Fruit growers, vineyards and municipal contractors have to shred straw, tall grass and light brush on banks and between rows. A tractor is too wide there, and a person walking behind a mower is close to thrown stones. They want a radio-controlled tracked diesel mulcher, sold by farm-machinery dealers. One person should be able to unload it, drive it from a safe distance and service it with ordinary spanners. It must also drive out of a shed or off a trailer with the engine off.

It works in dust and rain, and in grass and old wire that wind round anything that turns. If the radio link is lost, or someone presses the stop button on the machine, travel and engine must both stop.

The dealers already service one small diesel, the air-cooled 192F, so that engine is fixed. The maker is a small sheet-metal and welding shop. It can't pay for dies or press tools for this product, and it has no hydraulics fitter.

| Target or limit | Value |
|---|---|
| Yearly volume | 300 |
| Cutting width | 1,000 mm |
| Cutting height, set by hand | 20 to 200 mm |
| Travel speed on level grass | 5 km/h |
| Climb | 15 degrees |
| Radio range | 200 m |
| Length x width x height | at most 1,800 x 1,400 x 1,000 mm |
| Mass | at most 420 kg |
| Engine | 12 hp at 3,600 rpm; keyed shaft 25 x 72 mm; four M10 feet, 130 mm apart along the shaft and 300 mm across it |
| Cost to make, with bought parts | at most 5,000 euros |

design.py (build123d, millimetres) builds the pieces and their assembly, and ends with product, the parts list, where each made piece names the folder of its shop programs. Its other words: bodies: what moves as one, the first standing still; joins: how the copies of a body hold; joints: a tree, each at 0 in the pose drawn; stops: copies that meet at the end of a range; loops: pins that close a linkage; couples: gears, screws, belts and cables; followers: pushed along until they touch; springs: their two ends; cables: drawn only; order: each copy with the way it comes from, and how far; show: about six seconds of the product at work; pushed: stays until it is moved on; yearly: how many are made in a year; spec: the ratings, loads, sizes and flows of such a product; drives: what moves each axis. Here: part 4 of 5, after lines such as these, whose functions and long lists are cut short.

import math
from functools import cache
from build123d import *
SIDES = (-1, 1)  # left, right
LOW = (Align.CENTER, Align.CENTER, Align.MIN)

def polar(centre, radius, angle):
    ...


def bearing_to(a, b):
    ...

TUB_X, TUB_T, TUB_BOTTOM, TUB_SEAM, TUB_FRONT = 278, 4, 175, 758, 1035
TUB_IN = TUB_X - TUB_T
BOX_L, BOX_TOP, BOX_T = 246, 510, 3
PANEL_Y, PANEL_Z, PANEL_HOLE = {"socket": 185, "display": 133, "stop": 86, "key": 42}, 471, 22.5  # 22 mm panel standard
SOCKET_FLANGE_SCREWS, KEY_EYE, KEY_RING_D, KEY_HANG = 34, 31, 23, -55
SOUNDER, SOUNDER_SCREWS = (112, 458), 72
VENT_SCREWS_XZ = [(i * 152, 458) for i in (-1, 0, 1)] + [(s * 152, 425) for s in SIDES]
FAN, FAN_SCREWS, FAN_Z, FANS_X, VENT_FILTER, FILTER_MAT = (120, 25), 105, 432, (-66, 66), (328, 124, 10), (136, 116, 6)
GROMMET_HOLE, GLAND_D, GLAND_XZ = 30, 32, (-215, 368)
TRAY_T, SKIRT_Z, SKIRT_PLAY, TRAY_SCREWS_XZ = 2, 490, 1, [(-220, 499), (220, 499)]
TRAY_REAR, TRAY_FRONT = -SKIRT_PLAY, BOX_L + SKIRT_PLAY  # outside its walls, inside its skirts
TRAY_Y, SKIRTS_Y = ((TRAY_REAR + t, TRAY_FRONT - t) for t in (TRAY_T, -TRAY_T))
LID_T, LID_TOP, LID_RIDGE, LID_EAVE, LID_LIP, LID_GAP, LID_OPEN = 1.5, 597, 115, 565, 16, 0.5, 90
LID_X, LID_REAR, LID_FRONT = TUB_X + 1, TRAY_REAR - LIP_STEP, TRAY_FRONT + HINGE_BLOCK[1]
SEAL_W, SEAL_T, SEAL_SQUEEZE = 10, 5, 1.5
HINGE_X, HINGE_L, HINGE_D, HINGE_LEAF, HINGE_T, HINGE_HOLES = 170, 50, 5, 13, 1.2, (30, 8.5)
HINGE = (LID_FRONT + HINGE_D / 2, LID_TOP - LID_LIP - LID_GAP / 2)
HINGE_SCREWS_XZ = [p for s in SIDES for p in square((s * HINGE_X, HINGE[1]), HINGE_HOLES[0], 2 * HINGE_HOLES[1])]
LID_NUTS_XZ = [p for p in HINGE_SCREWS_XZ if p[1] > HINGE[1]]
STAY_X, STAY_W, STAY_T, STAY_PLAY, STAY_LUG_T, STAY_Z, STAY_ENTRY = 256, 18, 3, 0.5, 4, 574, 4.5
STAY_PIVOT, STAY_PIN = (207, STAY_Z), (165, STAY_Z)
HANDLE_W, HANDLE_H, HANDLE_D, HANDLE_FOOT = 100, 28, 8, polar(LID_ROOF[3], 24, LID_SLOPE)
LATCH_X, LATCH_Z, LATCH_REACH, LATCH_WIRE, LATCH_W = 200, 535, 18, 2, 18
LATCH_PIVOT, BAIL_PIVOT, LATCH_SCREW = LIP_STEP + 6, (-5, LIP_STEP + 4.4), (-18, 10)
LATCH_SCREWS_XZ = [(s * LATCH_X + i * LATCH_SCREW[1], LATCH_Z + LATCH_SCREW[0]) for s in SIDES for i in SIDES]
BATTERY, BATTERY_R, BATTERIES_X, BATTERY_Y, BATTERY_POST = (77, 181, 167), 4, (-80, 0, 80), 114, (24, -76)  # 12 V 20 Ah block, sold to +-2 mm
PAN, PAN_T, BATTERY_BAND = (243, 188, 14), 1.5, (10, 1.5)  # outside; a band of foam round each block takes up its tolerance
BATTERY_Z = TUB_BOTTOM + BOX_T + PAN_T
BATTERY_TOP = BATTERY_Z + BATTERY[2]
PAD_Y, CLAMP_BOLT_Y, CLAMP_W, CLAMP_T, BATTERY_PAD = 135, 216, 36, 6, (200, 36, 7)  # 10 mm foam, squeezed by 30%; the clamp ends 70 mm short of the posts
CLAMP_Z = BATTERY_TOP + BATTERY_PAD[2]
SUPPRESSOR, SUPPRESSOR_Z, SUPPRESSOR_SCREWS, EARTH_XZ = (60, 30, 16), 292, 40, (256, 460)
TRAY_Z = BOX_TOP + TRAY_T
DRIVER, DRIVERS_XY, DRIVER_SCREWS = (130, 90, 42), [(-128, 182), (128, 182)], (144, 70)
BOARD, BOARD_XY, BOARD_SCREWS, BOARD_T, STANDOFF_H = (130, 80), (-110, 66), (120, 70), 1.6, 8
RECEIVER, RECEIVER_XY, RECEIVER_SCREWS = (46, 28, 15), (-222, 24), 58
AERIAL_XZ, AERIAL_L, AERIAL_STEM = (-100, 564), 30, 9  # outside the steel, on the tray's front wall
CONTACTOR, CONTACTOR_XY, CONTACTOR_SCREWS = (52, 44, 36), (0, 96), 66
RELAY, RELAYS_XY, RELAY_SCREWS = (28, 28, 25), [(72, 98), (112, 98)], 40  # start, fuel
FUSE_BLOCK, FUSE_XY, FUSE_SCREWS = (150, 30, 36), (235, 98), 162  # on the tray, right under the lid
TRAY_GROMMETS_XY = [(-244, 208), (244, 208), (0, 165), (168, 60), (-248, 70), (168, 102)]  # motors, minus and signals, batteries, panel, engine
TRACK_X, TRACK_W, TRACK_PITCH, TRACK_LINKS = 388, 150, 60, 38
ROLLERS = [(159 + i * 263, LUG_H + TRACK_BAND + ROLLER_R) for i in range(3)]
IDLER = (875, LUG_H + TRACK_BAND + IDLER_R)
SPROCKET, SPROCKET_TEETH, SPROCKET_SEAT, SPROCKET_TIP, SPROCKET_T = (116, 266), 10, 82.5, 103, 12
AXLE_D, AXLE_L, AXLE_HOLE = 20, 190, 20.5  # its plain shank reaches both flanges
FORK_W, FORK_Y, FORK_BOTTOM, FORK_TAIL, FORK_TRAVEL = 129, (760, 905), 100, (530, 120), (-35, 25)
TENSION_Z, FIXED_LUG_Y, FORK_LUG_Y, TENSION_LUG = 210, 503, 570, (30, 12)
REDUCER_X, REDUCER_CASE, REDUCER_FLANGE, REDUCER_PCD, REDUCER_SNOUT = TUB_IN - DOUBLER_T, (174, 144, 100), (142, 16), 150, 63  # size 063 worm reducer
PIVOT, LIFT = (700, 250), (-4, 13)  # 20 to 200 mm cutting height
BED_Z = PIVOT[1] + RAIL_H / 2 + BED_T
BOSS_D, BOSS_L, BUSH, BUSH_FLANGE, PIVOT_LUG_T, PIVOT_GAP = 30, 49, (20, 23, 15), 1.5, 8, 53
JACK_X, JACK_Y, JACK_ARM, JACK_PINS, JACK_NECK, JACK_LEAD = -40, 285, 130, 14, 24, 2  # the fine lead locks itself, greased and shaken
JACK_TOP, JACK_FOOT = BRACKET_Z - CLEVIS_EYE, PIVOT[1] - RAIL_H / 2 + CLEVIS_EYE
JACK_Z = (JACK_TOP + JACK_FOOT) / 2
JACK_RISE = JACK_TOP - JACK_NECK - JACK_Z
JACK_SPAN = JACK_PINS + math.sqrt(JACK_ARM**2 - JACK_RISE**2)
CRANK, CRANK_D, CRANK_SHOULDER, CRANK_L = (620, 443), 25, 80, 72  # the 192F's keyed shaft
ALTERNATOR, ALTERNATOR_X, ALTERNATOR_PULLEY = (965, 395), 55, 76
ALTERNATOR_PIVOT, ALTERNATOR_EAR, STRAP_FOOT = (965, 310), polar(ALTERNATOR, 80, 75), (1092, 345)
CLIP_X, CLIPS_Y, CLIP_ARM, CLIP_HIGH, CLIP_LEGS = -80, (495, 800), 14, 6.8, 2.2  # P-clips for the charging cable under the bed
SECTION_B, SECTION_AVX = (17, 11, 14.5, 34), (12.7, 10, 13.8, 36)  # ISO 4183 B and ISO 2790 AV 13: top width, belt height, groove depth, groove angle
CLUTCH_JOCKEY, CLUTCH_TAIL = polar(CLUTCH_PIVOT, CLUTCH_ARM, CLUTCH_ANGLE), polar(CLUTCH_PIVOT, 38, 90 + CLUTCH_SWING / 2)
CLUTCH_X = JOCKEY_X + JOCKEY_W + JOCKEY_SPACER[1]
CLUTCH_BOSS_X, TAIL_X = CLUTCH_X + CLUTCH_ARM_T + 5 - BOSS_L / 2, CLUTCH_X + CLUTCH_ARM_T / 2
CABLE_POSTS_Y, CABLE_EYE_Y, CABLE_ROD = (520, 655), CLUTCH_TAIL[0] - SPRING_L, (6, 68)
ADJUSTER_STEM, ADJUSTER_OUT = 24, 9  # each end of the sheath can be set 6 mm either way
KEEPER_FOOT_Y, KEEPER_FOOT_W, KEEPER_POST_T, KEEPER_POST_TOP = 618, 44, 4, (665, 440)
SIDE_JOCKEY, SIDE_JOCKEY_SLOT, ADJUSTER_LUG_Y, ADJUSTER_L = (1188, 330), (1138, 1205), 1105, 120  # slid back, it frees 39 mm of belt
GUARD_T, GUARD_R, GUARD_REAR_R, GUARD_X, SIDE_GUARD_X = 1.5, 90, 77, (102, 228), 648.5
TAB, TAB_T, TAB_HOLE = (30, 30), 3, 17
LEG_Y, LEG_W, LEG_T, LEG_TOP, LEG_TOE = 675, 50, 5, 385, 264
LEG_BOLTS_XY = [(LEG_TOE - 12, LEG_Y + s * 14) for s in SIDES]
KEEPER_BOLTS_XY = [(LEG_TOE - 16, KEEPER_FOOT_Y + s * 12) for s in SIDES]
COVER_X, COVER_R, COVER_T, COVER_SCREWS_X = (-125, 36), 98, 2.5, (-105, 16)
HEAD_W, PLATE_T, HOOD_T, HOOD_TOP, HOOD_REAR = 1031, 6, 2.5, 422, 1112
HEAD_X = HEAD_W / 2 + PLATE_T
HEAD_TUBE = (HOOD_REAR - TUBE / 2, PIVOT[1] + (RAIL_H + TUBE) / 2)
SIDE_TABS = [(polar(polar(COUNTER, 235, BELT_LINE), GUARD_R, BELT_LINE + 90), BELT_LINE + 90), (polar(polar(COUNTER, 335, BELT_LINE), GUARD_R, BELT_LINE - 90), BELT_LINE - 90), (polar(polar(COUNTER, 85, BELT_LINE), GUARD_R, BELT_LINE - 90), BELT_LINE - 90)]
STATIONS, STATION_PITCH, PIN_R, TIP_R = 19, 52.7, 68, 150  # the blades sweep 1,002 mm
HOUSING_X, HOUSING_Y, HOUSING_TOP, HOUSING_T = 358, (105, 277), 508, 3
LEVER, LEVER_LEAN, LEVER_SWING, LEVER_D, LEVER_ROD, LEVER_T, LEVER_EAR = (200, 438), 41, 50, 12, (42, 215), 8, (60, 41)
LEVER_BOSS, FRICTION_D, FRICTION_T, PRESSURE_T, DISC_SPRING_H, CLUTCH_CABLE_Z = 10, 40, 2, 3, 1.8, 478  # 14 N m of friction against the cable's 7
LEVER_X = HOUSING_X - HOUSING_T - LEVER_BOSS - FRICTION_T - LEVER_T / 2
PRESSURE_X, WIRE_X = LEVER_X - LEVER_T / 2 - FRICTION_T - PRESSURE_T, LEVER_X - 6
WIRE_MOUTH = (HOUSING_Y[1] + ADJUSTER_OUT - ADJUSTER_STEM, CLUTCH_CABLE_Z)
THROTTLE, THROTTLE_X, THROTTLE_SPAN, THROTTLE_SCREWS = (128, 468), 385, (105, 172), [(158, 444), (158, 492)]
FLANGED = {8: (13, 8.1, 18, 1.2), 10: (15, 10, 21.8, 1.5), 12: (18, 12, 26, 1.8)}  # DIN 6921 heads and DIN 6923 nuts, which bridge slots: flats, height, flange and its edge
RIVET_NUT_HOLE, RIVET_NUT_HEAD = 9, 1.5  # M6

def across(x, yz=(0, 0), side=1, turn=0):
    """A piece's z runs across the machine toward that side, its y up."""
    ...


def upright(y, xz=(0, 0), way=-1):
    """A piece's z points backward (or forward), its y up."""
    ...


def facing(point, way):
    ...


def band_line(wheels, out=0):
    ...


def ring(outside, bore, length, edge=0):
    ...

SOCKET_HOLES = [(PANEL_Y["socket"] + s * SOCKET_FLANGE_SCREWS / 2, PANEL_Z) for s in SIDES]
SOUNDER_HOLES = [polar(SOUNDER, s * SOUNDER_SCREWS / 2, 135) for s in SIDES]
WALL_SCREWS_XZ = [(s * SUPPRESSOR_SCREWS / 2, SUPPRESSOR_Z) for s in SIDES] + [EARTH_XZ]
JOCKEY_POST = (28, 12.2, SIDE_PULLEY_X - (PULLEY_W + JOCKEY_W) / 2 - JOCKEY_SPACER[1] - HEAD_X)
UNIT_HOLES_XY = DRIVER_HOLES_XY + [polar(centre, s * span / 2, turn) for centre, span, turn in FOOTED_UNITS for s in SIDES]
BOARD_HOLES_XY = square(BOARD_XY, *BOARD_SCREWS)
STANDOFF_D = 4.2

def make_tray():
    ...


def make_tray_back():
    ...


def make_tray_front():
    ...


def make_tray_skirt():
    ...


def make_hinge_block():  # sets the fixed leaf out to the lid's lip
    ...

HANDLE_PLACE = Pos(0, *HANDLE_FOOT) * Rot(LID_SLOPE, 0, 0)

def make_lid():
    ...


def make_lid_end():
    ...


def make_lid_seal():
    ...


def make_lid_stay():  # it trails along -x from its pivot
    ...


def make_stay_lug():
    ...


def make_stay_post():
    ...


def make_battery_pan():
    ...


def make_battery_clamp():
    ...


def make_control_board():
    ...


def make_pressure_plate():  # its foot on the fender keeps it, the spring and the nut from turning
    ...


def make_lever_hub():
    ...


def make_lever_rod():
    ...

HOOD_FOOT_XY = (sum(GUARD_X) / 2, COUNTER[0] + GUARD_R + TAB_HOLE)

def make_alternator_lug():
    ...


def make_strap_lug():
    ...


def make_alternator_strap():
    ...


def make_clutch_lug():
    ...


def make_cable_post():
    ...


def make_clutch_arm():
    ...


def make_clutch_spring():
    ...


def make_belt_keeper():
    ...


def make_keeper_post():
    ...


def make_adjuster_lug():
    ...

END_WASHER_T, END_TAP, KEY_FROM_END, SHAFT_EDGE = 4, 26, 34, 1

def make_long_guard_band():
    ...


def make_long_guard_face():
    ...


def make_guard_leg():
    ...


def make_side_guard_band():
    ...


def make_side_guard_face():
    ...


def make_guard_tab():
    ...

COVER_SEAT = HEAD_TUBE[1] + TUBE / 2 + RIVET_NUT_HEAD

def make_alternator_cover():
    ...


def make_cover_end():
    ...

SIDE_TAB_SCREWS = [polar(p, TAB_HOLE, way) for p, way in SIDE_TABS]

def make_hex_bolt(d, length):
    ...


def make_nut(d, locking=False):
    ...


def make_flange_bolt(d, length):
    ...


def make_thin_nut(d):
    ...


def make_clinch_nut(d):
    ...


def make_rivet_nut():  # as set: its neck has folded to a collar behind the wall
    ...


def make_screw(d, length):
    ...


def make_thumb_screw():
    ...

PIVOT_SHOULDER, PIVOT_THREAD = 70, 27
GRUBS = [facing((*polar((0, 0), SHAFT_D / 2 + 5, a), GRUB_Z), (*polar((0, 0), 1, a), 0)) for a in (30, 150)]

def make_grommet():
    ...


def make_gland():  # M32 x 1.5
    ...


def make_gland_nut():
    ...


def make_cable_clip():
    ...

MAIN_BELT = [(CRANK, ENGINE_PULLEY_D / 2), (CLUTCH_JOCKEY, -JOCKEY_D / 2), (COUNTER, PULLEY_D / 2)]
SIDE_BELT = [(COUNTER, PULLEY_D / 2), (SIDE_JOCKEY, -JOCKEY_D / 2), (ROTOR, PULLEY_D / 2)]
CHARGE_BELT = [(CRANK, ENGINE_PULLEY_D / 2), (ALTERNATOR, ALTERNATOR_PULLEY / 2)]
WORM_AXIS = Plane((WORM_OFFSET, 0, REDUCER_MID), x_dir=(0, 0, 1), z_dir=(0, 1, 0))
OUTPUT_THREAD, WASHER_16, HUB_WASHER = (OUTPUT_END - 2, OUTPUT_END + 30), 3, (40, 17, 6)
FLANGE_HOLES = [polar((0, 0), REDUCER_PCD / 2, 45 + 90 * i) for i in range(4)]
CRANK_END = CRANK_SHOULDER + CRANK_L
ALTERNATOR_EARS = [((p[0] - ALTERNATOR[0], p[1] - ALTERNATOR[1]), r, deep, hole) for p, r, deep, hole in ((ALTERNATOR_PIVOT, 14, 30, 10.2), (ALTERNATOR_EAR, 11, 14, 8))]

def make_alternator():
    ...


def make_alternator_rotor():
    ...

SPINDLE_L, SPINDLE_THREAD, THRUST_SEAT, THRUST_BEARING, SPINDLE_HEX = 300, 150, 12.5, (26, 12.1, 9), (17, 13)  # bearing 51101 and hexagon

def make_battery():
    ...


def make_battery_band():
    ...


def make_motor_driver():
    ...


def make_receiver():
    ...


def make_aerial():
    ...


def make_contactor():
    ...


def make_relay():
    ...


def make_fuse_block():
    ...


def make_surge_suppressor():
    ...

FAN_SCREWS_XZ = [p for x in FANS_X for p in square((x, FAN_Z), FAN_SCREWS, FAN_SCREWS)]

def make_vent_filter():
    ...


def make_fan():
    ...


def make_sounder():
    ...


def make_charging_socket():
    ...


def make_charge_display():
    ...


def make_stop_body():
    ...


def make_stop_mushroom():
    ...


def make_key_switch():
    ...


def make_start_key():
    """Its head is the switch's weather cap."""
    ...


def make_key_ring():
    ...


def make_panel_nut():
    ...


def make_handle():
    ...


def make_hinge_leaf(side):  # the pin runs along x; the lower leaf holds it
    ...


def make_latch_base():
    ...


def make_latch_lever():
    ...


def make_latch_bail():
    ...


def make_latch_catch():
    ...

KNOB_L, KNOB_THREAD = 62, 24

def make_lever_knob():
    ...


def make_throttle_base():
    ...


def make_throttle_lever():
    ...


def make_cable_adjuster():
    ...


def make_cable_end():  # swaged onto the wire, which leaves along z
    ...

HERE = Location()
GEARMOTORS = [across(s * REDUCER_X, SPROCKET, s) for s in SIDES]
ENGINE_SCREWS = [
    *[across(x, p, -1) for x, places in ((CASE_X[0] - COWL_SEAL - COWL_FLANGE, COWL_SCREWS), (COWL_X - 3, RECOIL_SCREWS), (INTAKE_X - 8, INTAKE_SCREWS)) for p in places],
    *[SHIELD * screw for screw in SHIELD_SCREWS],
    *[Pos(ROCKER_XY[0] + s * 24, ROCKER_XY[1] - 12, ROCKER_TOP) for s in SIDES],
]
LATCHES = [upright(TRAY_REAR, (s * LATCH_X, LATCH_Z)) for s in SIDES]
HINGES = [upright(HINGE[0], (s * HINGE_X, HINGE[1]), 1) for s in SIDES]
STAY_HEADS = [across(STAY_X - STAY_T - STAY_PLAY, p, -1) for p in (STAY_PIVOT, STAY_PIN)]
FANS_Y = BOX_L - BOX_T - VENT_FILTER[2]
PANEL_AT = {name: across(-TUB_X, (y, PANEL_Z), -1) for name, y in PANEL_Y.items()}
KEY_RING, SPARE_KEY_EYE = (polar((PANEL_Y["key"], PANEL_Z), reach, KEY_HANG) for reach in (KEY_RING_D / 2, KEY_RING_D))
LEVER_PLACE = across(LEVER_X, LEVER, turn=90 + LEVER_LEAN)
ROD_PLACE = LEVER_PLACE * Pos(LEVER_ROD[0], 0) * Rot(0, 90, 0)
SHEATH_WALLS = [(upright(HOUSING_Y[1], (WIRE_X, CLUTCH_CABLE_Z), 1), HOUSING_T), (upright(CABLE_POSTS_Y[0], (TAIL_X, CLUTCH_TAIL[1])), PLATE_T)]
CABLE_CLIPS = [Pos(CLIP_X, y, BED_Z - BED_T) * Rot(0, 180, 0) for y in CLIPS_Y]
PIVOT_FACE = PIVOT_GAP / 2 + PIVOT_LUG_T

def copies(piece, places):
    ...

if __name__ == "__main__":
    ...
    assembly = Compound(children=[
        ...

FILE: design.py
        upright(ADJUSTER_LUG_Y, (HEAD_X, SIDE_JOCKEY[1]), 1) * Rot(0, 0, 90) * make_adjuster_lug(),  # Adjuster lug-1
        upright(SIDE_JOCKEY[0] - JOCKEY_POST[0] / 2 - ADJUSTER_L, (HEAD_X + JOCKEY_POST[0] / 2 + 2, SIDE_JOCKEY[1])) * make_hex_bolt(10, ADJUSTER_L),  # Adjuster screw-1
        upright(ADJUSTER_LUG_Y, (HEAD_X + JOCKEY_POST[0] / 2 + 2, SIDE_JOCKEY[1])) * make_nut(10),  # Adjuster nut-1
        across(CLUTCH_X) * make_clutch_arm(),  # Clutch arm-1
        *copies(make_clutch_lug(), [across(CLUTCH_BOSS_X + x) for x in (-PIVOT_FACE, PIVOT_GAP / 2)]),  # Clutch lug
        upright(CLUTCH_TAIL[0], (TAIL_X, CLUTCH_TAIL[1])) * make_clutch_spring(),  # Clutch spring-1
        HERE * make_belt_keeper(),  # Belt keeper-1
        HERE * make_keeper_post(),  # Keeper post-1
        *copies(make_hex_bolt(6, 12), [Pos(*p, BED_Z + KEEPER_POST_T) for p in KEEPER_BOLTS_XY]),  # Keeper bolt
        *copies(make_cable_post(), [upright(y, (TAIL_X, 0), 1) for y in CABLE_POSTS_Y]),  # Cable post
        upright(CABLE_EYE_Y, (TAIL_X, CLUTCH_TAIL[1])) * make_cable_end(),  # Cable end-1
        *copies(make_cable_adjuster(), [place * Pos(0, 0, ADJUSTER_OUT) for place, _ in SHEATH_WALLS]),  # Cable adjuster
        *copies(make_thin_nut(6), [place * side for place, t in SHEATH_WALLS for side in (HERE, Pos(0, 0, -t) * Rot(180, 0, 0))]),  # Cable nut
        across(ALTERNATOR_X, ALTERNATOR) * make_alternator(),  # Alternator-1
        across(ALTERNATOR_X, ALTERNATOR) * make_alternator_rotor(),  # Alternator rotor-1
        across(ALTERNATOR_X) * make_alternator_lug(),  # Alternator lug-1
        across(ALTERNATOR_X + PLATE_T, ALTERNATOR_PIVOT) * make_hex_bolt(10, 50),  # Alternator bolt-1
        across(ALTERNATOR_X - 30, ALTERNATOR_PIVOT, -1) * make_nut(10, True),  # Alternator nut-1
        across(ALTERNATOR_X - PLATE_T) * make_strap_lug(),  # Strap lug-1
        across(ALTERNATOR_X) * make_alternator_strap(),  # Alternator strap-1
        across(ALTERNATOR_X + PLATE_T, ALTERNATOR_EAR) * make_flange_bolt(8, 20),  # Strap bolt-1
        across(ALTERNATOR_X + PLATE_T, STRAP_FOOT) * make_hex_bolt(8, 25),  # Strap foot bolt-1
        across(ALTERNATOR_X - PLATE_T, STRAP_FOOT, -1) * make_nut(8, True),  # Strap nut-1
        *copies(make_cable_clip(), CABLE_CLIPS),  # Cable clip
        *copies(make_hex_bolt(6, 8), [clip * Pos(CLIP_ARM, 0, CLIP_LEGS) for clip in CABLE_CLIPS]),  # Clip screw
        # guards
        across(GUARD_X[0]) * make_long_guard_band(),  # Long guard band-1
        across(GUARD_X[1]) * make_long_guard_face(),  # Long guard face-1
        across(HEAD_X + 0.5) * make_side_guard_band(),  # Side guard band-1
        across(SIDE_GUARD_X) * make_side_guard_face(),  # Side guard face-1
        *copies(make_guard_tab(), [Pos(HOOD_FOOT_XY[0], HOOD_FOOT_XY[1] - TAB_HOLE, HOOD_TOP) * Rot(0, 0, 90)] + [across(HEAD_X, p, turn=way) for p, way in SIDE_TABS]),  # Guard tab
        *copies(make_hex_bolt(6, 10), [Pos(*HOOD_FOOT_XY, HOOD_TOP + TAB_T)] + [across(HEAD_X + TAB_T, p) for p in SIDE_TAB_SCREWS]),  # Guard bolt
        HERE * make_guard_leg(),  # Guard leg-1
        *copies(make_hex_bolt(6, 12), [Pos(*p, BED_Z + LEG_T) for p in LEG_BOLTS_XY]),  # Leg bolt
        across(COVER_X[0]) * make_alternator_cover(),  # Alternator cover-1
        across(COVER_X[0] - GUARD_T) * make_cover_end(),  # Cover end-1
        *copies(make_rivet_nut(), [Pos(x, HEAD_TUBE[0], COVER_SEAT - RIVET_NUT_HEAD) for x in COVER_SCREWS_X]),  # Rivet nut
        *copies(make_hex_bolt(6, 16), [Pos(x, HEAD_TUBE[0], COVER_SEAT + COVER_T) for x in COVER_SCREWS_X]),  # Cover bolt
        # hand controls
        LEVER_PLACE * make_lever_hub(),  # Lever hub-1
        ROD_PLACE * make_lever_rod(),  # Lever rod-1
        ROD_PLACE * Pos(0, 0, LEVER_ROD[1] - LEVER_ROD[0] - KNOB_THREAD) * make_lever_knob(),  # Lever knob-1
        *copies(ring(FRICTION_D, 10.4, FRICTION_T), [across(LEVER_X + s * LEVER_T / 2, LEVER, s) for s in SIDES]),  # Friction washer
        across(PRESSURE_X) * make_pressure_plate(),  # Pressure plate-1
        across(PRESSURE_X, LEVER, -1) * ring(28, 10.2, DISC_SPRING_H),  # Disc spring-1
        across(HOUSING_X, LEVER) * make_hex_bolt(10, 45),  # Lever bolt-1
        across(PRESSURE_X - DISC_SPRING_H, LEVER, -1) * make_nut(10, True),  # Lever nut-1
        across(THROTTLE_X, THROTTLE) * make_throttle_base(),  # Throttle base-1
        across(THROTTLE_X, THROTTLE) * make_throttle_lever(),  # Throttle lever-1
        *copies(make_screw(4, 8), [across(THROTTLE_X + 2, p) for p in THROTTLE_SCREWS]),  # Throttle screw
        *copies(make_clinch_nut(4), [across(THROTTLE_X - HOUSING_T, p, -1) for p in THROTTLE_SCREWS]),  # Throttle nut
        # box
        Pos(0, BATTERY_Y, TUB_BOTTOM + BOX_T + PAN[2]) * Rot(180, 0, 0) * make_battery_pan(),  # Battery pan-1
        *copies(make_battery(), [Pos(x, BATTERY_Y, BATTERY_Z) for x in BATTERIES_X]),  # Battery
        *copies(make_battery_band(), [Pos(x, BATTERY_Y, BATTERY_Z + 2) for x in BATTERIES_X]),  # Battery band
        Pos(0, PAD_Y, BATTERY_TOP) * Box(*BATTERY_PAD, align=LOW),  # Battery pad-1
        Pos(0, 0, CLAMP_Z) * make_battery_clamp(),  # Battery clamp-1
        facing((0, CLAMP_BOLT_Y, TUB_BOTTOM), (0, 0, -1)) * make_hex_bolt(6, 200),  # Clamp bolt-1
        Pos(0, CLAMP_BOLT_Y, CLAMP_Z + CLAMP_T) * make_nut(6, True),  # Clamp nut-1
        upright(BOX_T, (0, SUPPRESSOR_Z), 1) * make_surge_suppressor(),  # Surge suppressor-1
        *copies(make_hex_bolt(5, 16), [upright(0, p) for p in WALL_SCREWS_XZ]),  # Wall screw
        upright(BOX_T, EARTH_XZ, 1) * make_nut(5, True),  # Earth nut-1
        across(TUB_IN, SOUNDER, -1, 45) * make_sounder(),  # Sounder-1
        *copies(make_screw(4, 12), [across(TUB_X, p) for p in SOUNDER_HOLES]),  # Sounder screw
        PANEL_AT["socket"] * make_charging_socket(),  # Charging socket-1
        *copies(make_screw(3, 6), [across(-TUB_X - 2, p, -1) for p in SOCKET_HOLES]),  # Socket screw
        PANEL_AT["display"] * make_charge_display(),  # Charge display-1
        PANEL_AT["stop"] * make_stop_body(),  # Stop button-1
        PANEL_AT["stop"] * make_stop_mushroom(),  # Stop mushroom-1
        PANEL_AT["key"] * make_key_switch(),  # Key switch-1
        PANEL_AT["key"] * Rot(0, 0, -KEY_HANG) * make_start_key(),  # Start key-1
        across(-TUB_X - KEY_EYE, SPARE_KEY_EYE, -1, -KEY_HANG) * Rot(0, 60, 0) * Pos(0, 0, -KEY_EYE) * make_start_key(),  # Spare key-1
        across(-TUB_X - KEY_EYE, KEY_RING) * make_key_ring(),  # Key ring-1

        *copies(make_panel_nut(), [across(-TUB_IN, (y, PANEL_Z)) for y in PANEL_Y.values()]),  # Panel nut
        upright(BOX_L, GLAND_XZ, 1) * make_gland(),  # Cable gland-1
        upright(BOX_L - BOX_T, GLAND_XZ) * make_gland_nut(),  # Gland nut-1
        upright(BOX_L - BOX_T) * make_vent_filter(),  # Vent filter-1
        *copies(make_fan(), [upright(FANS_Y, (x, FAN_Z)) for x in FANS_X]),  # Fan
        *copies(make_screw(4, 30), [upright(FANS_Y - FAN[1], p) for p in FAN_SCREWS_XZ]),  # Fan screw
        *copies(make_hex_bolt(5, 12), [upright(BOX_L, p, 1) for p in VENT_SCREWS_XZ]),  # Vent screw
        HERE * make_tray(),  # Tray-1
        upright(TRAY_Y[0]) * make_tray_back(),  # Tray back-1
        upright(TRAY_FRONT) * make_tray_front(),  # Tray front-1
        *copies(make_tray_skirt(), [upright(TRAY_REAR), upright(TRAY_FRONT, way=1)]),  # Tray skirt
        *copies(make_hinge_block(), [upright(TRAY_FRONT, (s * HINGE_X, HINGE[1]), 1) for s in SIDES]),  # Hinge block
        *copies(make_thumb_screw(), [upright(SKIRTS_Y[0], p) for p in TRAY_SCREWS_XZ]),  # Thumb screw
        *copies(make_hex_bolt(6, 10), [upright(SKIRTS_Y[1], p, 1) for p in TRAY_SCREWS_XZ]),  # Tray screw
        *copies(make_clinch_nut(6), [upright(y, p, way) for y, way in ((BOX_T, 1), (BOX_L - BOX_T, -1)) for p in TRAY_SCREWS_XZ]),  # Wall nut
        *copies(make_grommet(), [Pos(*p, BOX_TOP) for p in TRAY_GROMMETS_XY]),  # Tray grommet
        *copies(make_motor_driver(), [Pos(*p, TRAY_Z) for p in DRIVERS_XY]),  # Motor driver
        Pos(*RECEIVER_XY, TRAY_Z) * make_receiver(),  # Receiver-1
        Pos(*CONTACTOR_XY, TRAY_Z) * make_contactor(),  # Contactor-1
        Pos(*FUSE_XY, TRAY_Z) * Rot(0, 0, 90) * make_fuse_block(),  # Fuse block-1
        Pos(*RELAYS_XY[0], TRAY_Z) * Rot(0, 0, 90) * make_relay(),  # Start relay-1
        Pos(*RELAYS_XY[1], TRAY_Z) * Rot(0, 0, 90) * make_relay(),  # Fuel relay-1
        upright(TRAY_FRONT, AERIAL_XZ, 1) * make_aerial(),  # Aerial-1
        upright(TRAY_Y[1], AERIAL_XZ) * make_thin_nut(6),  # Aerial nut-1
        *copies(make_screw(4, 8), [Pos(*p, TRAY_Z + 3) for p in UNIT_HOLES_XY]),  # Unit screw
        *copies(make_clinch_nut(4), [facing((*p, BOX_TOP), (0, 0, -1)) for p in UNIT_HOLES_XY]),  # Unit nut
        *copies(ring(STANDOFF_D, 3, STANDOFF_H), [Pos(*p, BOX_TOP) for p in BOARD_HOLES_XY]),  # Standoff
        Pos(*BOARD_XY, BOX_TOP + STANDOFF_H) * make_control_board(),  # Control board-1
        *copies(make_screw(3, 6), [Pos(*p, BOX_TOP + STANDOFF_H + BOARD_T) for p in BOARD_HOLES_XY]),  # Board screw
        HERE * make_lid(),  # Lid-1
        *copies(make_lid_end(), [across(x) for x in (-LID_X - LID_T, LID_X)]),  # Lid end
        HERE * make_lid_seal(),  # Lid seal-1
        across(STAY_X) * make_stay_lug(),  # Stay lug-1
        across(STAY_X) * make_stay_post(),  # Stay post-1
        across(STAY_X - STAY_T - STAY_PLAY / 2, STAY_PIVOT) * make_lid_stay(),  # Lid stay-1
        *copies(make_hex_bolt(5, 16), STAY_HEADS),  # Stay screw
        *copies(make_nut(5, True), [across(STAY_X + STAY_LUG_T, p) for p in (STAY_PIVOT, STAY_PIN)]),  # Stay nut
        HANDLE_PLACE * make_handle(),  # Handle-1
        *copies(make_hex_bolt(5, 8), [HANDLE_PLACE * Pos(s * HANDLE_W / 2, 0, -LID_T) * Rot(180, 0, 0) for s in SIDES]),  # Handle screw
        *copies(make_hinge_leaf(-1), HINGES),  # Hinge fixed leaf
        *copies(make_hinge_leaf(1), HINGES),  # Hinge lid leaf
        *copies(make_screw(3, 6), [upright(LID_FRONT + HINGE_T, p, 1) for p in HINGE_SCREWS_XZ]),  # Hinge screw
        *copies(make_clinch_nut(3), [upright(LID_FRONT - LID_T, p) for p in LID_NUTS_XZ]),  # Hinge nut
        *copies(make_latch_base(), LATCHES),  # Latch base
        *copies(make_latch_lever(), LATCHES),  # Latch lever
        *copies(make_latch_bail(), LATCHES),  # Latch bail
        *copies(make_latch_catch(), LATCHES),  # Latch catch
        *copies(make_screw(3, 6), [upright(TRAY_REAR - 1, p) for p in LATCH_SCREWS_XZ]),  # Latch screw
        *copies(make_clinch_nut(3), [upright(TRAY_Y[0], p, 1) for p in LATCH_SCREWS_XZ]),  # Latch nut
    ])


# ---------------------------------------------------------------- product

RED, GREY, BLACK, CRIMSON, GOLD = "#d5121a paint", "#39414b paint", "#16171a paint", "#a8142e paint", "#b39a4e zinc steel"
S235, S355 = "mild steel S235", "structural steel S355"


def made(material, finish, *names):
    return {name: {"folder": name.lower().replace(" ", "_"), "material": material, "finish": finish} for name in names}


def standard(size, *names, finish=GOLD):
    return {name: {"bought": size, "finish": finish} for name in names}


def unit(what, name, material, finish, grams, *threads, **more):
    return {name: {"bought": what, "material": material, "finish": finish, "grams": grams, **({"threads": list(threads)} if threads else {}), **more}}


PITCH = {3: 0.5, 4: 0.7, 5: 0.8, 6: 1, 8: 1.25, 10: 1.5, 12: 1.75, 16: 2, 20: 2.5, 22: 1.5}


def thread(male, d, start, end, at=(0, 0), pitch=None):
    return {"male": male, "d": d, "pitch": pitch or PITCH[d], "from": [*at, start], "to": [*at, end]}


def belt_name(wheels):
    """B belts are sold by their inside length in inches."""
    inches = round(band_line(wheels, -SECTION_B[1]).length / 25.4)
    return f"wrapped aramid V-belt for back-side idlers B{inches}, {SECTION_B[0]} x {SECTION_B[1]}, inside length {inches * 25.4:.0f}"


GEARMOTOR = "worm reducer 063, 30:1, with brushless motor 24 V 1000 W 3000 rpm, Hall sensors and spring-applied brake"
DIESEL = "air-cooled diesel engine 192F, 499 cc, 12 hp at 3600 rpm, shaft 25 x 72, 5.5 L tank, recoil and 12 V starter, 12 V solenoid fuel valve that shuts without current"
JACK = f"scissor jack 500 kg with lead screw Tr12 x {JACK_LEAD}, ball thrust bearing, eye and 17 mm hexagon"
UCF = "four-bolt flange bearing 206, sealed 2RS, with a seat for an end cap, shaft 30"
GENERATOR = "alternator 28 V 70 A with self-exciting one-wire regulator and pulley"
LATCH, HINGE_UNIT = "toggle latch 50 x 18, wire bail, stainless, 300 N", "butt hinge 50 x 26 x 1.2, steel"
POWER_RELAY = "sealed relay with feet, coil 24 V 320 ohm, contact 40 A"
STOP, KEY_SWITCH, THROTTLE_UNIT = "emergency stop button 22 mm, 38 mm head, twist release, 2 NC", "panel key switch 22 mm, off - on - start", "throttle lever with friction disc"
BARREL = thread(True, 22, 0, -16)
PATCH = " with locking patch"  # DIN 267-28, on every screw that has no lock nut: the diesel shakes them

PIECES = {
    **made(S235, RED, "Left side", "Right side", "Side doubler", "Tub nose", "Fender", "Box shell", "Box front", "Cross tube", "Front bar", "Track beam", "Beam shelf", "Gusset", "Fixed lug", "Tow lug", "Tow bar", "Pivot lug", "Jack bracket", "Bracket cheek", "Lever housing", "Lever boss", "Throttle bracket", "Idler fork", "Fork lug"),
    **made(S235, RED, "Pivot boss", "Tail plate", "Bed plate", "Jack clevis", "Hood", "Left end plate", "Right end plate", "Head tube", "Upright", "Rail socket", "Skid", "Front skid tab", "Middle skid tab", "Rear skid tab", "Shaft tube", "Tube flange", "Adjuster lug", "Clutch arm", "Clutch lug", "Cable post", "Alternator lug", "Strap lug", "Alternator strap", "Battery clamp", "Hinge block", "Stay lug", "Stay post"),
    **made(S355, RED, "Bed rail"),
    **made("steel DC01", RED, "Battery pan", "Tray", "Tray back", "Tray front", "Tray skirt", "Lid", "Lid end"),
    **made(S235, GREY, "Cage hoop", "Cage bar", "Push rail", "Push bar", "Guard tab", "Guard leg", "Wrap ring"),
    **made("steel DC01", GREY, "Long guard band", "Long guard face", "Side guard band", "Side guard face", "Alternator cover", "Cover end", "Slot cover"),
    **made("steel DC01", BLACK, "Top panel"),
    **made("cast iron", BLACK, "Track roller", "Track idler"),
    **made("cast iron", "blackened steel", "Engine pulley", "Shaft pulley", "Jockey roller"),
    **made("steel C45", GREY, "Sprocket"),
    **made("steel C45", "blackened steel", "Sprocket hub", "Cross shaft", "Blade bush", "Roller spacer", "Idler spacer"),
    **made(S235, "zinc steel", "Jockey sleeve", "Jockey collar", "Jockey post", "End washer", "Lever hub", "Pressure plate", "Belt keeper", "Keeper post", "Lid stay"),
    **made(S355, "zinc steel", "Lever rod"),
    **made(S355, BLACK, "Idle stub", "Drive stub", "Rotor drum", "Rotor disc", "Blade lug"),
    **made("wear steel 450 HB", "blackened steel", "Blade"),
    **made("spring steel", "zinc steel", "Clutch spring"),
    **made("FR4", "green plastic", "Control board"),
    **standard("BEARING 6005, 2RS C3", "Wheel bearing outer", "Wheel bearing inner", finish="bright steel"),
    **standard("BEARING 6201, 2RS C3", "Jockey bearing outer", "Jockey bearing inner", finish="bright steel"),
    **standard("ISO4017 M6x10" + PATCH, "Guard bolt"),
    **standard("ISO4017 M6x8" + PATCH, "Clip screw"),
    **standard("ISO4017 M6x12" + PATCH, "Leg bolt", "Keeper bolt"),
    **standard("ISO4017 M6x16" + PATCH, "Cover bolt"),
    **unit("hex flange bolt M8 x 20, class 8.8, zinc plated, DIN 6921," + PATCH, "Strap bolt", "steel", GOLD, 17, thread(True, 8, -2.5, -20)),
    **standard("ISO4017 M8x25", "Clevis bolt", "Strap foot bolt"),
    **standard("ISO4017 M8x25" + PATCH, "Rail screw"),
    **standard("ISO4017 M10x25" + PATCH, "Reducer bolt", "Sprocket bolt", "End bolt"),
    **standard("ISO4017 M10x30", "Skid bolt"),
    **standard("ISO4017 M10x35", "Engine bolt"),
    **standard("ISO4017 M10x40", "Rotor bearing bolt", "Shaft bearing bolt"),
    **standard("ISO4017 M10x45", "Lever bolt"),
    **standard("ISO4017 M10x50", "Alternator bolt"),
    **standard("ISO4017 M10x120", "Adjuster screw"),
    **standard("ISO4017 M12x40", "Blade bolt"),
    **standard("ISO4017 M12x160", "Tension screw"),
    **unit("hold-down bolt M6 x 200", "Clamp bolt", "steel", GOLD, 46, thread(True, 6, -150, -200)),
    **unit("hexagon bolt DIN 931 M20x190, 8.8", "Axle bolt", "steel", GOLD, 535, thread(True, 20, 52 - AXLE_L, -AXLE_L)),
    **unit("hexagon bolt ISO 4014 M10x110, 8.8", "Jack pin", "steel", GOLD, 78, thread(True, 10, -84, -110)),
    **unit("hexagon bolt ISO 4014 M12x100, 8.8", "Clutch jockey bolt", "steel", GOLD, 104, thread(True, 12, -70, -100)),
    **unit("hexagon bolt ISO 4014 M12x140, 8.8", "Side jockey bolt", "steel", GOLD, 140, thread(True, 12, -104, -140)),
    **unit("shoulder screw 20 x 70, M16, with 30 mm hexagon head, turned to drawing", "Pivot screw", "steel", "blackened steel", 298, thread(True, 16, -PIVOT_SHOULDER, -PIVOT_SHOULDER - PIVOT_THREAD)),
    **standard("ISO7040 M20", "Axle nut"),
    **standard("ISO4032 M12", "Thrust nut", "Tension lock nut"),
    **standard("ISO4035 M12", "Thrust jam nut"),
    **standard("ISO4035 M6", "Cable nut", "Aerial nut"),
    **standard("ISO4032 M10", "Adjuster nut"),
    **standard("ISO4032 M8", "Socket nut", finish=RED),
    **standard("ISO7040 M16", "Pivot nut"),
    **standard("ISO7040 M12", "Blade nut"),
    **unit("serrated flange nut M12, class 8, zinc plated, DIN 6923", "Jockey nut", "steel", GOLD, 22, thread(False, 12, 0, FLANGED[12][1])),
    **unit("serrated flange nut M10, class 8, zinc plated, DIN 6923", "Engine nut", "steel", GOLD, 13, thread(False, 10, 0, FLANGED[10][1])),
    **standard("ISO7040 M10", "Jack pin nut", "Skid nut", "Rotor bearing nut", "Shaft bearing nut", "Alternator nut", "Lever nut"),
    **standard("ISO7040 M8", "Clevis nut", "Strap nut"),
    **standard("ISO7040 M6", "Clamp nut"),
    **standard("ISO7040 M5", "Earth nut", "Stay nut"),
    **standard("ISO7089 M16", "Pivot washer"),
    **unit("heavy washer DIN 7349 M16, 40 x 6", "Hub washer", "steel", GOLD, 48),
    **standard("ISO4017 M5x8" + PATCH, "Panel screw", "Handle screw", finish="blackened steel"),
    **standard("ISO4017 M5x12" + PATCH, "Vent screw", finish="zinc steel"),
    **standard("ISO4017 M5x16" + PATCH, "Wall screw", finish="zinc steel"),
    **standard("ISO4017 M5x16", "Stay screw", finish="zinc steel"),
    **standard("ISO4017 M6x10" + PATCH, "Tray screw", finish="blackened steel"),
    **unit("thumb screw M6 x 10, plastic head 16," + PATCH, "Thumb screw", "steel", "black plastic", 5, thread(True, 6, 0, -10)),
    **standard("ISO7045 M4x8" + PATCH, "Throttle screw", "Unit screw", finish="zinc steel"),
    **standard("ISO7045 M4x12" + PATCH, "Sounder screw", finish="zinc steel"),
    **standard("ISO7045 M4x30" + PATCH, "Fan screw", finish="zinc steel"),
    **standard("ISO7045 M3x6" + PATCH, "Board screw", "Socket screw", "Hinge screw", "Latch screw", finish="zinc steel"),
    **standard("CLINCH M6", "Guard nut", "Wall nut", finish="zinc steel"),
    **standard("CLINCH M5", "Hood nut", finish="zinc steel"),
    **standard("CLINCH M4", "Throttle nut", "Unit nut", finish="zinc steel"),
    **standard("CLINCH M3", "Hinge nut", "Latch nut", finish="zinc steel"),
    **unit("blind rivet nut M6, flat head, sheet 0.5-3, steel", "Rivet nut", "steel", "zinc steel", 4.3, thread(False, 6, -4.7, -11.2), set=True),
    **standard("STANDOFF M3x8", "Standoff", finish="zinc steel"),
    **unit("castle nut DIN 935 M16", "Castle nut", "steel", "zinc steel", 39, thread(False, 16, 0, 13)),
    **unit("split pin ISO 1234 4 x 32", "Split pin", "steel", "zinc steel", 3, set=True),
    **unit("parallel key DIN 6885 A 8 x 7 x 40", "Hub key", "steel C45", "bright steel", 17),
    **unit("parallel key DIN 6885 A 8 x 7 x 40", "Pulley key", "steel C45", "bright steel", 17),
    **unit("flanged plain bush 20 x 23 x 16.5, flange 30 x 1.5, plastic", "Pivot bush", "PA6", "dark grey plastic", 3),
    **unit(f"rubber track {TRACK_W} x {TRACK_PITCH} x {TRACK_LINKS} with steel cords and inserts", "Track", "rubber", "black rubber", 10500),
    **unit(GEARMOTOR, "Reducer case", "aluminium", "aluminium", 4000, *[thread(False, 10, 0, -REDUCER_FLANGE[1], p) for p in FLANGE_HOLES]),
    **unit(GEARMOTOR, "Reducer output", "steel", "bright steel", 2900, thread(True, 16, *OUTPUT_THREAD)),
    **unit(GEARMOTOR, "Motor rotor", "steel", "bright steel", 1700),
    **unit(GEARMOTOR, "Motor stator", "aluminium", BLACK, 3100),
    **unit(GEARMOTOR, "Motor brake", "steel", "zinc steel", 800),
    **unit(JACK, "Jack saddle", "steel", BLACK, 280),
    **unit(JACK, "Jack upper arm", "steel", BLACK, 160),
    **unit(JACK, "Jack lower arm", "steel", BLACK, 170),
    **unit(JACK, "Jack nut", "steel", "zinc steel", 45, {"male": False, "d": 12, "pitch": JACK_LEAD, "from": [-10, 0, 0], "to": [10, 0, 0]}),
    **unit(JACK, "Jack collar", "steel", "zinc steel", 45),
    **unit(JACK, "Jack thrust bearing", "bearing steel 100Cr6", "bright steel", 22),
    **unit(JACK, "Jack spindle", "steel", "zinc steel", 320, thread(True, 12, SPINDLE_THREAD - SPINDLE_L, -SPINDLE_L, pitch=JACK_LEAD)),
    **unit(UCF, "Bearing housing", "cast iron", GREY, 960),
    **unit(UCF, "Bearing insert", "bearing steel 100Cr6", "bright steel", 140, *[{"male": False, "d": 6, "pitch": 1, "from": tuple(g.position), "to": tuple((g * Pos(0, 0, -5)).position)} for g in GRUBS]),
    **standard("ISO4026 M6x5" + PATCH, "Grub screw", finish="blackened steel"),
    **unit("closed end cap for UCF206", "Bearing cap", "PP", "black plastic", 28),
    **unit(DIESEL, "Crankcase", "aluminium", "aluminium", 33600),
    **unit(DIESEL, "Crankshaft", "steel", "bright steel", 1640, thread(False, 10, CRANK_END, CRANK_END - END_TAP)),
    **unit(DIESEL, "Fan cowl", "steel", CRIMSON, 2600),
    **unit(DIESEL, "Cowl seal", "PP", "black plastic", 90),
    **unit(DIESEL, "Dipstick", "PA6", "orange plastic", 15),
    **unit(DIESEL, "Engine screw", "steel", "zinc steel", 3.5),
    **unit(DIESEL, "Tank strap", "steel", "zinc steel", 80),
    **unit(DIESEL, "Starter grip", "PP", "black plastic", 40),
    **unit(DIESEL, "Air cleaner", "PP", "black plastic", 1100),
    **unit(DIESEL, "Muffler", "steel", BLACK, 2200),
    **unit(DIESEL, "Heat shield", "steel", BLACK, 550),
    **unit(DIESEL, "Fuel tank", "steel", CRIMSON, 1700),
    **unit(DIESEL, "Fuel cap", "PA6", "black plastic", 50),
    **unit(DIESEL, "Decompression lever", "steel", "red plastic", 20),
    **unit(DIESEL, "Starter motor", "steel", "zinc steel", 2800),
    **unit(DIESEL, "Fuel valve", "steel", "zinc steel", 180),
    **unit(GENERATOR, "Alternator", "aluminium", "aluminium", 4600, thread(False, 8, 0, -14, ALTERNATOR_EARS[1][0])),
    **unit(GENERATOR, "Alternator rotor", "steel", "zinc steel", 760),
    **unit(belt_name(MAIN_BELT), "Main belt", "rubber", "black rubber", 260),
    **unit(belt_name(SIDE_BELT), "Side belt", "rubber", "black rubber", 220),
    **unit(f"cogged raw-edge V-belt AVX13 x {25 * round(band_line(CHARGE_BELT).length / 25)}", "Charge belt", "rubber", "black rubber", 110),
    **unit("Bowden cable adjuster M6 x 24", "Cable adjuster", "brass", "brass", 11, thread(True, 6, 0, -ADJUSTER_STEM)),
    **unit("swaged eye terminal 6 x 68 for 2 mm wire", "Cable end", "steel", "zinc steel", 26),
    **unit("tapered lever knob M12", "Lever knob", "bakelite", "black plastic", 35, thread(False, 12, 0, KNOB_THREAD + 2)),
    **unit("friction washer 40 x 10.4 x 2", "Friction washer", "phenolic laminate", "brown plastic", 4),
    **unit("disc spring DIN 2093 28 x 10.2 x 1.25, pressed from 2.25 to 1.8, 1650 N", "Disc spring", "spring steel", "blackened steel", 5),
    **unit(THROTTLE_UNIT, "Throttle base", "PA6", "black plastic", 40),
    **unit(THROTTLE_UNIT, "Throttle lever", "PA6", "black plastic", 30),
    **unit("sealed lead battery 12 V 20 Ah", "Battery", "ABS", "black plastic", 5900),
    **unit("self-adhesive EPDM foam strip 200 x 36 x 10", "Battery pad", "foam", "black rubber", 9),
    **unit("self-adhesive EPDM foam strip 10 x 2", "Battery band", "foam", "black rubber", 1.5),
    **unit(f"self-adhesive EPDM foam strip {SEAL_W} x {SEAL_T}", "Lid seal", "foam", "black rubber", 11),
    **unit("covered fuse block 32 V with bolt-down fuses 200 A, 175 A and 100 A, blade fuses 30 A, 15 A and 5 A", "Fuse block", "PA6", "black plastic", 300),
    **unit("surge suppressor 24 V, clamping at 36 V, with its own fuse", "Surge suppressor", "PA6", "black plastic", 60, *[thread(False, 5, 0, 15, (s * SUPPRESSOR_SCREWS / 2, 0)) for s in SIDES]),
    **unit(POWER_RELAY, "Start relay", "PA6", "black plastic", 40),
    **unit(POWER_RELAY, "Fuel relay", "PA6", "black plastic", 40),
    **unit("filter frame for two 120 mm fans, aluminium, with G3 mats", "Vent filter", "aluminium", "aluminium", 380, *[thread(False, 5, 0, VENT_FILTER[2], p) for p in VENT_SCREWS_XZ], *[thread(False, 4, VENT_FILTER[2], FILTER_MAT[2], p) for p in FAN_SCREWS_XZ]),
    **unit("fan 120 x 25, 24 V 6 W, 190 m3/h, IP55", "Fan", "PA6", "black plastic", 170),
    **unit("sounder 24 V 2 W", "Sounder", "ABS", "black plastic", 50, *[thread(False, 4, 0, 8, (s * SOUNDER_SCREWS / 2, 0)) for s in SIDES]),
    **unit("charging socket 22 mm, 24 V 10 A, with cap", "Charging socket", "PA6", "black plastic", 30, BARREL),
    **unit("charge display 22 mm, 24 V", "Charge display", "ABS", "black plastic", 20, BARREL),
    **unit(STOP, "Stop button", "PA6", "black plastic", 40, BARREL),
    **unit(STOP, "Stop mushroom", "PA6", "red plastic", 12),
    **unit(KEY_SWITCH, "Key switch", "PA6", "black plastic", 50, BARREL),
    **unit(KEY_SWITCH, "Start key", "PA6", "black plastic", 12),
    **unit("spare key with weather cap", "Spare key", "PA6", "black plastic", 12),
    **unit("split key ring 23", "Key ring", "spring steel", "bright steel", 1),
    **unit("panel nut M22 x 1.5", "Panel nut", "PA6", "black plastic", 2, thread(False, 22, 0, 5)),
    **unit("cable gland M32 x 1.5 with a five-hole seal, nylon", "Cable gland", "PA6", "black plastic", 32, thread(True, GLAND_D, 0, -9, pitch=1.5)),
    **unit("gland lock nut M32 x 1.5, nylon", "Gland nut", "PA6", "black plastic", 5.5, thread(False, GLAND_D, 0, 6, pitch=1.5)),
    **unit("cushioned cable clamp DIN 3016, 8 x 15, M6", "Cable clip", "steel", "zinc steel", 10),
    **unit("rubber grommet 30 x 24, 2 mm panel", "Tray grommet", "rubber", "black rubber", 4),
    **unit("brushless motor driver 24 V, 50 A, 85 A peak", "Motor driver", "aluminium", "aluminium", 620),
    **unit("radio receiver 2.4 GHz, 6 channels, 5 V, with fail-safe and aerial socket", "Receiver", "ABS", "black plastic", 18),
    **unit("stub aerial 2.4 GHz with M6 bulkhead stem and coaxial lead, IP67", "Aerial", "TPE", "black plastic", 12, thread(True, 6, 0, -AERIAL_STEM)),
    **unit("DC contactor 24 V 200 A", "Contactor", "PA6", "black plastic", 330),
    **unit("bow handle 100 x 8, M5", "Handle", "stainless steel 304", "chrome", 52, *[thread(False, 5, 0, 11, (s * HANDLE_W / 2, 0)) for s in SIDES]),
    **unit(HINGE_UNIT, "Hinge fixed leaf", "steel", "zinc steel", 10),
    **unit(HINGE_UNIT, "Hinge lid leaf", "steel", "zinc steel", 7),
    **unit(LATCH, "Latch base", "stainless steel 304", "stainless steel", 4),
    **unit(LATCH, "Latch lever", "stainless steel 304", "stainless steel", 5),
    **unit(LATCH, "Latch bail", "stainless steel 304", "stainless steel", 2),
    **unit("weld-on catch for toggle latch 50", "Latch catch", "mild steel S235", RED, 1.3),
}
PIECES["Fork lug"]["threads"] = [thread(False, 12, 0, TENSION_LUG[1], (0, TENSION_Z))]
PIECES["Stay lug"]["threads"], PIECES["Stay post"]["threads"] = ([thread(False, 5, 0, STAY_LUG_T, p)] for p in (STAY_PIVOT, STAY_PIN))


def some(name, *numbers):
    return [f"{name}-{i}" for i in numbers]


def upto(name, count):
    return some(name, *range(1, count + 1))


def each(number, *names):
    return [f"{name}-{number}" for name in names]


HANDS = [(1, -1, "left"), (2, 1, "right")]  # copy number, side, name
X, Y, Z = (1, 0, 0), (0, 1, 0), (0, 0, 1)
WHEEL_NAMES = [f"{hand} {what}" for _, _, hand in HANDS for what in ("rear roller", "middle roller", "front roller", "idler")]
WHEEL_COPIES = [*upto("Track roller", 3), "Track idler-1", *some("Track roller", 4, 5, 6), "Track idler-2"]
WHEEL_SPACERS = [c for i in (0, 1) for c in (*some("Roller spacer", *range(6 * i + 1, 6 * i + 7)), *some("Idler spacer", 2 * i + 1, 2 * i + 2))]
DIESEL_PARTS = upto("Dipstick", 2) + upto("Tank strap", 2) + upto("Engine screw", len(ENGINE_SCREWS)) + each(1, "Crankcase", "Crankshaft", "Cowl seal", "Fan cowl", "Starter grip", "Air cleaner", "Muffler", "Heat shield", "Fuel tank", "Fuel cap", "Decompression lever", "Starter motor", "Fuel valve")
JACK_PARTS = [*upto("Jack saddle", 2), *upto("Jack upper arm", 2), *upto("Jack lower arm", 2), *each(1, "Jack nut", "Jack collar", "Jack thrust bearing", "Jack spindle")]

BODIES = {
    "chassis": ["Box shell-1"],
    **{name: [copy, *some("Wheel bearing outer", 2 * w + 1, 2 * w + 2)] for w, (name, copy) in enumerate(zip(WHEEL_NAMES, WHEEL_COPIES))},
    **{f"{hand} fork": [*each(i, "Idler fork", "Fork lug"), *each(4 * i, "Axle bolt", "Axle nut"), *some("Idler spacer", 2 * i - 1, 2 * i), *some("Wheel bearing inner", 8 * i - 1, 8 * i)] for i, _, hand in HANDS},
    **{f"{hand} tension screw": each(i, "Tension screw", "Thrust nut", "Thrust jam nut") for i, _, hand in HANDS},
    **{f"{hand} lock nut": each(i, "Tension lock nut") for i, _, hand in HANDS},
    **{f"{hand} sprocket": [*each(i, "Reducer output", "Hub key", "Sprocket hub", "Sprocket", "Hub washer", "Castle nut", "Split pin"), *some("Sprocket bolt", *range(4 * i - 3, 4 * i + 1))] for i, _, hand in HANDS},
    **{f"{hand} motor": each(i, "Motor rotor") for i, _, hand in HANDS},
    "bed": [
        *each(1, "Bed plate", "Tail plate", "Hood", "Left end plate", "Right end plate", "Head tube", "Upright", "Push rail", "Top panel", "Bearing cap", "Shaft tube", "Jockey post", "Side jockey bolt", "Adjuster lug", "Adjuster screw", "Adjuster nut"),
        *each(1, "Clutch spring", "Belt keeper", "Keeper post", "Alternator", "Alternator lug", "Alternator bolt", "Alternator nut", "Strap lug", "Alternator strap", "Strap bolt", "Strap foot bolt", "Strap nut", "Charge belt"),
        *each(1, "Long guard band", "Long guard face", "Guard leg", "Guard nut", "Side guard band", "Side guard face", "Alternator cover", "Cover end"),
        *each(2, "Jack clevis", "Jack pin", "Jack pin nut", "Jockey sleeve", "Jockey nut", "Cable adjuster"),
        *each(3, "Pivot screw", "Pivot washer", "Pivot nut"),
        *[c for name in ("Clevis bolt", "Clevis nut", "Jockey bearing inner", "Jockey collar", "Cable nut") for c in some(name, 3, 4)],
        *[c for c in DIESEL_PARTS if c != "Crankshaft-1"],
        *[c for count, names in (
            (2, ("Bed rail", "Pivot boss", "Rail socket", "Push bar", "Skid", "Front skid tab", "Middle skid tab", "Rear skid tab", "Slot cover", "Wrap ring", "Keeper bolt", "Tube flange", "Cover bolt", "Rivet nut", "Clutch lug", "Cable post", "Leg bolt", "Cable clip", "Clip screw")),
            (3, ("Main belt", "Side belt")),
            (4, ("Pivot bush", "Socket nut", "Rail screw", "Bearing housing", "Engine bolt", "Engine nut", "Guard tab", "Guard bolt")),
            (6, ("Skid bolt", "Skid nut")),
            (8, ("Panel screw", "Hood nut", "Rotor bearing bolt", "Rotor bearing nut", "Shaft bearing bolt", "Shaft bearing nut")),
        ) for name in names for c in upto(name, count)],
    ],
    "jack head": ["Jack saddle-1"], "jack foot": ["Jack saddle-2"], "jack nut": ["Jack nut-1"], "jack collar": each(1, "Jack collar", "Jack thrust bearing"), "jack spindle": ["Jack spindle-1"],
    **{f"{hand} {level} arm": each(i, f"Jack {level} arm") for i, _, hand in HANDS for level in ("upper", "lower")},
    "crank": each(1, "Crankshaft", "Engine pulley", "Pulley key", "End washer", "End bolt"),
    "alternator": ["Alternator rotor-1"],
    "cross shaft": ["Cross shaft-1", *upto("Shaft pulley", 2), *some("Bearing insert", 3, 4), *some("Grub screw", 5, 6, 7, 8), *[c for i in (2, 3) for c in each(i, "Pulley key", "End washer", "End bolt")]],
    "rotor": [*each(1, "Rotor drum", "Idle stub", "Drive stub"), *upto("Rotor disc", 4), *upto("Bearing insert", 2), *upto("Grub screw", 4), "Shaft pulley-3", *each(4, "Pulley key", "End washer", "End bolt"), *upto("Blade lug", 2 * STATIONS), *[c for name in ("Blade bush", "Blade bolt", "Blade nut") for c in upto(name, STATIONS)]],
    **{f"flail {i}": some("Blade", 2 * i - 1, 2 * i) for i in range(1, STATIONS + 1)},
    "clutch arm": [*each(1, "Clutch arm", "Clutch jockey bolt", "Jockey sleeve", "Jockey nut"), "Pivot boss-3", *some("Pivot bush", 5, 6), *upto("Jockey bearing inner", 2), *upto("Jockey collar", 2)],
    "cable end": ["Cable end-1"],
    "clutch jockey": ["Jockey roller-1", *upto("Jockey bearing outer", 2)],
    "side jockey": ["Jockey roller-2", *some("Jockey bearing outer", 3, 4)],
    "clutch lever": each(1, "Lever hub", "Lever rod", "Lever knob"),
    "throttle": ["Throttle lever-1"], "stop": ["Stop mushroom-1"], "key": ["Start key-1"], "key ring": each(1, "Key ring", "Spare key"),
    "lid": [*each(1, "Lid", "Handle", "Lid seal", "Stay lug", "Stay screw", "Stay nut"), *[c for name in ("Lid end", "Handle screw", "Hinge lid leaf", "Latch catch") for c in upto(name, 2)], *some("Hinge screw", 3, 4, 7, 8), *upto("Hinge nut", 4)],
    "stay": ["Lid stay-1"],
    **{f"{hand} {part}": each(i, f"Latch {part}") for i, _, hand in HANDS for part in ("lever", "bail")},
}


def welds(base, *others):
    return [[other, base, "weld"] for other in others]


SIDE_PLATES, END_PLATES, STUBS = ["Left side-1", "Right side-1"], ["Left end plate-1", "Right end plate-1"], ["Idle stub-1", "Drive stub-1"]
CLINCHED = {
    "Hood-1": [*upto("Hood nut", 8), "Guard nut-1"], "Throttle bracket-1": upto("Throttle nut", 2),
    "Box shell-1": upto("Wall nut", 2), "Box front-1": some("Wall nut", 3, 4),
    "Tray-1": upto("Standoff", 4) + upto("Unit nut", len(UNIT_HOLES_XY)), "Tray back-1": upto("Latch nut", 4), "Lid-1": upto("Hinge nut", 4),
}
JOINS = [  # MIG fillets; the guards are stitched, tray and lid are seamed tight, and the latch catches are tacked with their latches shut
    *[j for i, _, _ in HANDS for j in [
        *welds(SIDE_PLATES[i - 1], "Box shell-1", "Box front-1", *upto("Cross tube", 2), *each(i, "Tub nose", "Fender", "Beam shelf"), *some("Gusset", 2 * i - 1, 2 * i)),
        *welds(f"Side doubler-{i}", SIDE_PLATES[i - 1], "Box shell-1", "Box front-1"),
        *welds(f"Slot cover-{i}", f"Wrap ring-{i}"),
        *welds(f"Tub nose-{i}", "Front bar-1", f"Fender-{i}"),
        *welds(f"Track beam-{i}", *upto("Cross tube", 2), *each(i, "Beam shelf", "Fixed lug")),
        *welds(f"Beam shelf-{i}", *some("Gusset", 2 * i - 1, 2 * i)),
        *welds(f"Cage hoop-{i}", f"Fender-{i}", *upto("Cage bar", 2)),
        *welds(f"Idler fork-{i}", f"Fork lug-{i}"),
        *welds(f"Bed rail-{i}", f"Pivot boss-{i}", *each(1, "Tail plate", "Bed plate", "Head tube", "Hood")),
        *welds(END_PLATES[i - 1], "Hood-1", "Head tube-1", f"Rail socket-{i}"),
        *welds(f"Rail socket-{i}", *some("Socket nut", 2 * i - 1, 2 * i)),
        *welds(f"Skid-{i}", *each(i, "Front skid tab", "Middle skid tab", "Rear skid tab")),
        *welds(STUBS[i - 1], *some("Rotor disc", 2 * i - 1, 2 * i)),
        *welds("Rotor drum-1", *some("Rotor disc", 2 * i - 1, 2 * i)),
    ]],
    *welds("Box shell-1", "Box front-1", "Battery pan-1", "Tow bar-1", *upto("Tow lug", 4)),
    *welds("Box front-1", "Jack bracket-1", *upto("Bracket cheek", 2)),
    *welds("Jack bracket-1", *upto("Bracket cheek", 2)),
    *welds("Cross tube-2", *upto("Pivot lug", 4)),
    *welds("Lever housing-1", "Fender-2", "Right side-1", "Lever boss-1", "Throttle bracket-1"),
    *welds("Bed plate-1", *upto("Clutch lug", 2), *upto("Cable post", 2), "Alternator lug-1"),
    *welds("Clutch arm-1", "Pivot boss-3"),
    *welds("Head tube-1", "Hood-1", "Upright-1", "Strap lug-1"),
    *welds("Hood-1", "Upright-1"),
    *welds("Right end plate-1", "Adjuster lug-1"),
    *welds("Push rail-1", *upto("Push bar", 2)),
    *welds("Shaft tube-1", *upto("Tube flange", 2)),
    *welds("Rotor drum-1", *upto("Blade lug", 2 * STATIONS)),
    *welds("Long guard band-1", "Long guard face-1", "Guard tab-1"),
    *welds("Long guard face-1", "Guard leg-1"),
    *welds("Side guard band-1", "Side guard face-1", *some("Guard tab", 2, 3, 4)),
    *welds("Alternator cover-1", "Cover end-1"),
    *welds("Lever hub-1", "Lever rod-1"),
    *welds("Keeper post-1", "Belt keeper-1"),
    *welds("Tray-1", "Tray back-1", "Tray front-1", "Stay post-1"),
    *welds("Tray back-1", "Tray skirt-1"),
    *welds("Tray front-1", "Tray skirt-2", *upto("Hinge block", 2)),
    *welds("Lid-1", *upto("Lid end", 2), *upto("Latch catch", 2), "Stay lug-1"),
    *[[f"Wheel bearing outer-{2 * w + e}", wheel, "press"] for w, wheel in enumerate(WHEEL_COPIES) for e in (1, 2)],
    *[[spacer, f"Wheel bearing inner-{i}", "press"] for i, spacer in enumerate(WHEEL_SPACERS, 1)],
    *[[f"Jockey bearing outer-{i}", f"Jockey roller-{(i + 1) // 2}", "press"] for i in range(1, 5)],
    *[[f"Pivot bush-{i}", f"Pivot boss-{(i + 1) // 2}", "press"] for i in range(1, 7)],
    *[[c, sheet, "press"] for sheet, nuts in CLINCHED.items() for c in nuts],
    *[[c, "Head tube-1", "stake"] for c in upto("Rivet nut", 2)],
    ["Battery pad-1", "Battery clamp-1", "glue"],
    *[[*each(i, "Battery band", "Battery"), "glue"] for i in (1, 2, 3)],
    ["Lid seal-1", "Lid-1", "glue"],
    *[[c, "Tray-1", "snap"] for c in upto("Tray grommet", len(TRAY_GROMMETS_XY))],
    ["Bearing cap-1", "Bearing housing-1", "snap"],
    ["Spare key-1", "Key ring-1", "linked"],
]


def hinge(name, on, at, axis=X, moves=None, **more):
    return {"name": name, "type": "hinge", "on": on, "moves": moves or name, "at": at, "axis": axis, **more}


def nut_travel(lift):
    """How far the jack's nut runs toward its collar to rock the bed by lift."""
    foot = polar(PIVOT, math.dist(PIVOT, (JACK_Y, JACK_FOOT)), bearing_to(PIVOT, (JACK_Y, JACK_FOOT)) + lift)
    rise = math.dist(foot, (JACK_Y, JACK_TOP)) / 2 - JACK_NECK
    return 2 * (JACK_SPAN - JACK_PINS - math.sqrt(JACK_ARM**2 - rise**2))


def lever_ear(turn):
    return polar(LEVER, LEVER_EAR[0], 90 + LEVER_LEAN + LEVER_EAR[1] + turn)


CABLE_STROKE = math.dist(lever_ear(0), WIRE_MOUTH) - math.dist(lever_ear(-LEVER_SWING), WIRE_MOUTH)
LOCK_NUT_OFF = 15 * 360

JOINTS = [
    *[j for i, s, hand in HANDS for j in [
        hinge(f"{hand} sprocket", "chassis", (s * TRACK_X, *SPROCKET)),
        hinge(f"{hand} motor", "chassis", tuple((GEARMOTORS[i - 1] * WORM_AXIS.location).position), Z),
        *[hinge(name, "chassis", (s * TRACK_X, *yz)) for name, yz in zip(WHEEL_NAMES[4 * i - 4:], ROLLERS)],
        {"name": f"{hand} tension", "type": "slide", "on": "chassis", "moves": f"{hand} fork", "at": (s * TRACK_X, *IDLER), "axis": Y, "range": FORK_TRAVEL, "holds_by": each(i, "Tension screw", "Fork lug"), "after": {f"{hand} lock nut": LOCK_NUT_OFF}},  # the axle nut is eased first, and clamps the setting; it has no joint
        hinge(f"{hand} tension screw", "chassis", (s * TRACK_X, FIXED_LUG_Y, TENSION_Z), Y, range=[-end / PITCH[12] * 360 for end in FORK_TRAVEL[::-1]], after={f"{hand} lock nut": LOCK_NUT_OFF}),
        {"name": f"{hand} lock nut", "type": "screw", "on": f"{hand} tension screw", "moves": f"{hand} lock nut", "at": (s * TRACK_X, FORK_LUG_Y, TENSION_Z), "axis": Y, "pitch": PITCH[12], "range": [0, 47 * 360], "comes_out": True},
        hinge(f"{hand} idler", f"{hand} fork", (s * TRACK_X, *IDLER)),
        hinge(f"{hand} latch", "chassis", (s * LATCH_X, TRAY_REAR - LATCH_PIVOT, LATCH_Z), (-1, 0, 0), f"{hand} lever", range=[0, 120]),
        hinge(f"{hand} bail", f"{hand} lever", (s * LATCH_X, TRAY_REAR - BAIL_PIVOT[1], LATCH_Z + BAIL_PIVOT[0]), X, range=[0, 170]),
        hinge(f"{hand} upper arm", "jack head", (JACK_X + s * JACK_PINS, JACK_Y, JACK_Z + JACK_RISE), Y),
        hinge(f"{hand} lower arm", f"{hand} upper arm", (JACK_X + s * JACK_SPAN, JACK_Y, JACK_Z), Y),
    ]],
    hinge("lift", "chassis", (0, *PIVOT), moves="bed", range=LIFT, holds_by=["Jack spindle-1", "Jack nut-1"]),
    hinge("jack head", "chassis", (JACK_X, JACK_Y, JACK_TOP)),
    hinge("jack foot", "bed", (JACK_X, JACK_Y, JACK_FOOT)),
    hinge("jack collar", "right upper arm", (JACK_X + JACK_SPAN, JACK_Y, JACK_Z), Y),
    hinge("jack spindle", "jack collar", (JACK_X + JACK_SPAN, JACK_Y, JACK_Z)),
    {"name": "jack nut", "type": "slide", "on": "jack collar", "moves": "jack nut", "at": (JACK_X - JACK_SPAN, JACK_Y, JACK_Z), "axis": X, "range": [nut_travel(a) for a in LIFT]},
    hinge("crank", "bed", (CRANK_SHOULDER, *CRANK)),
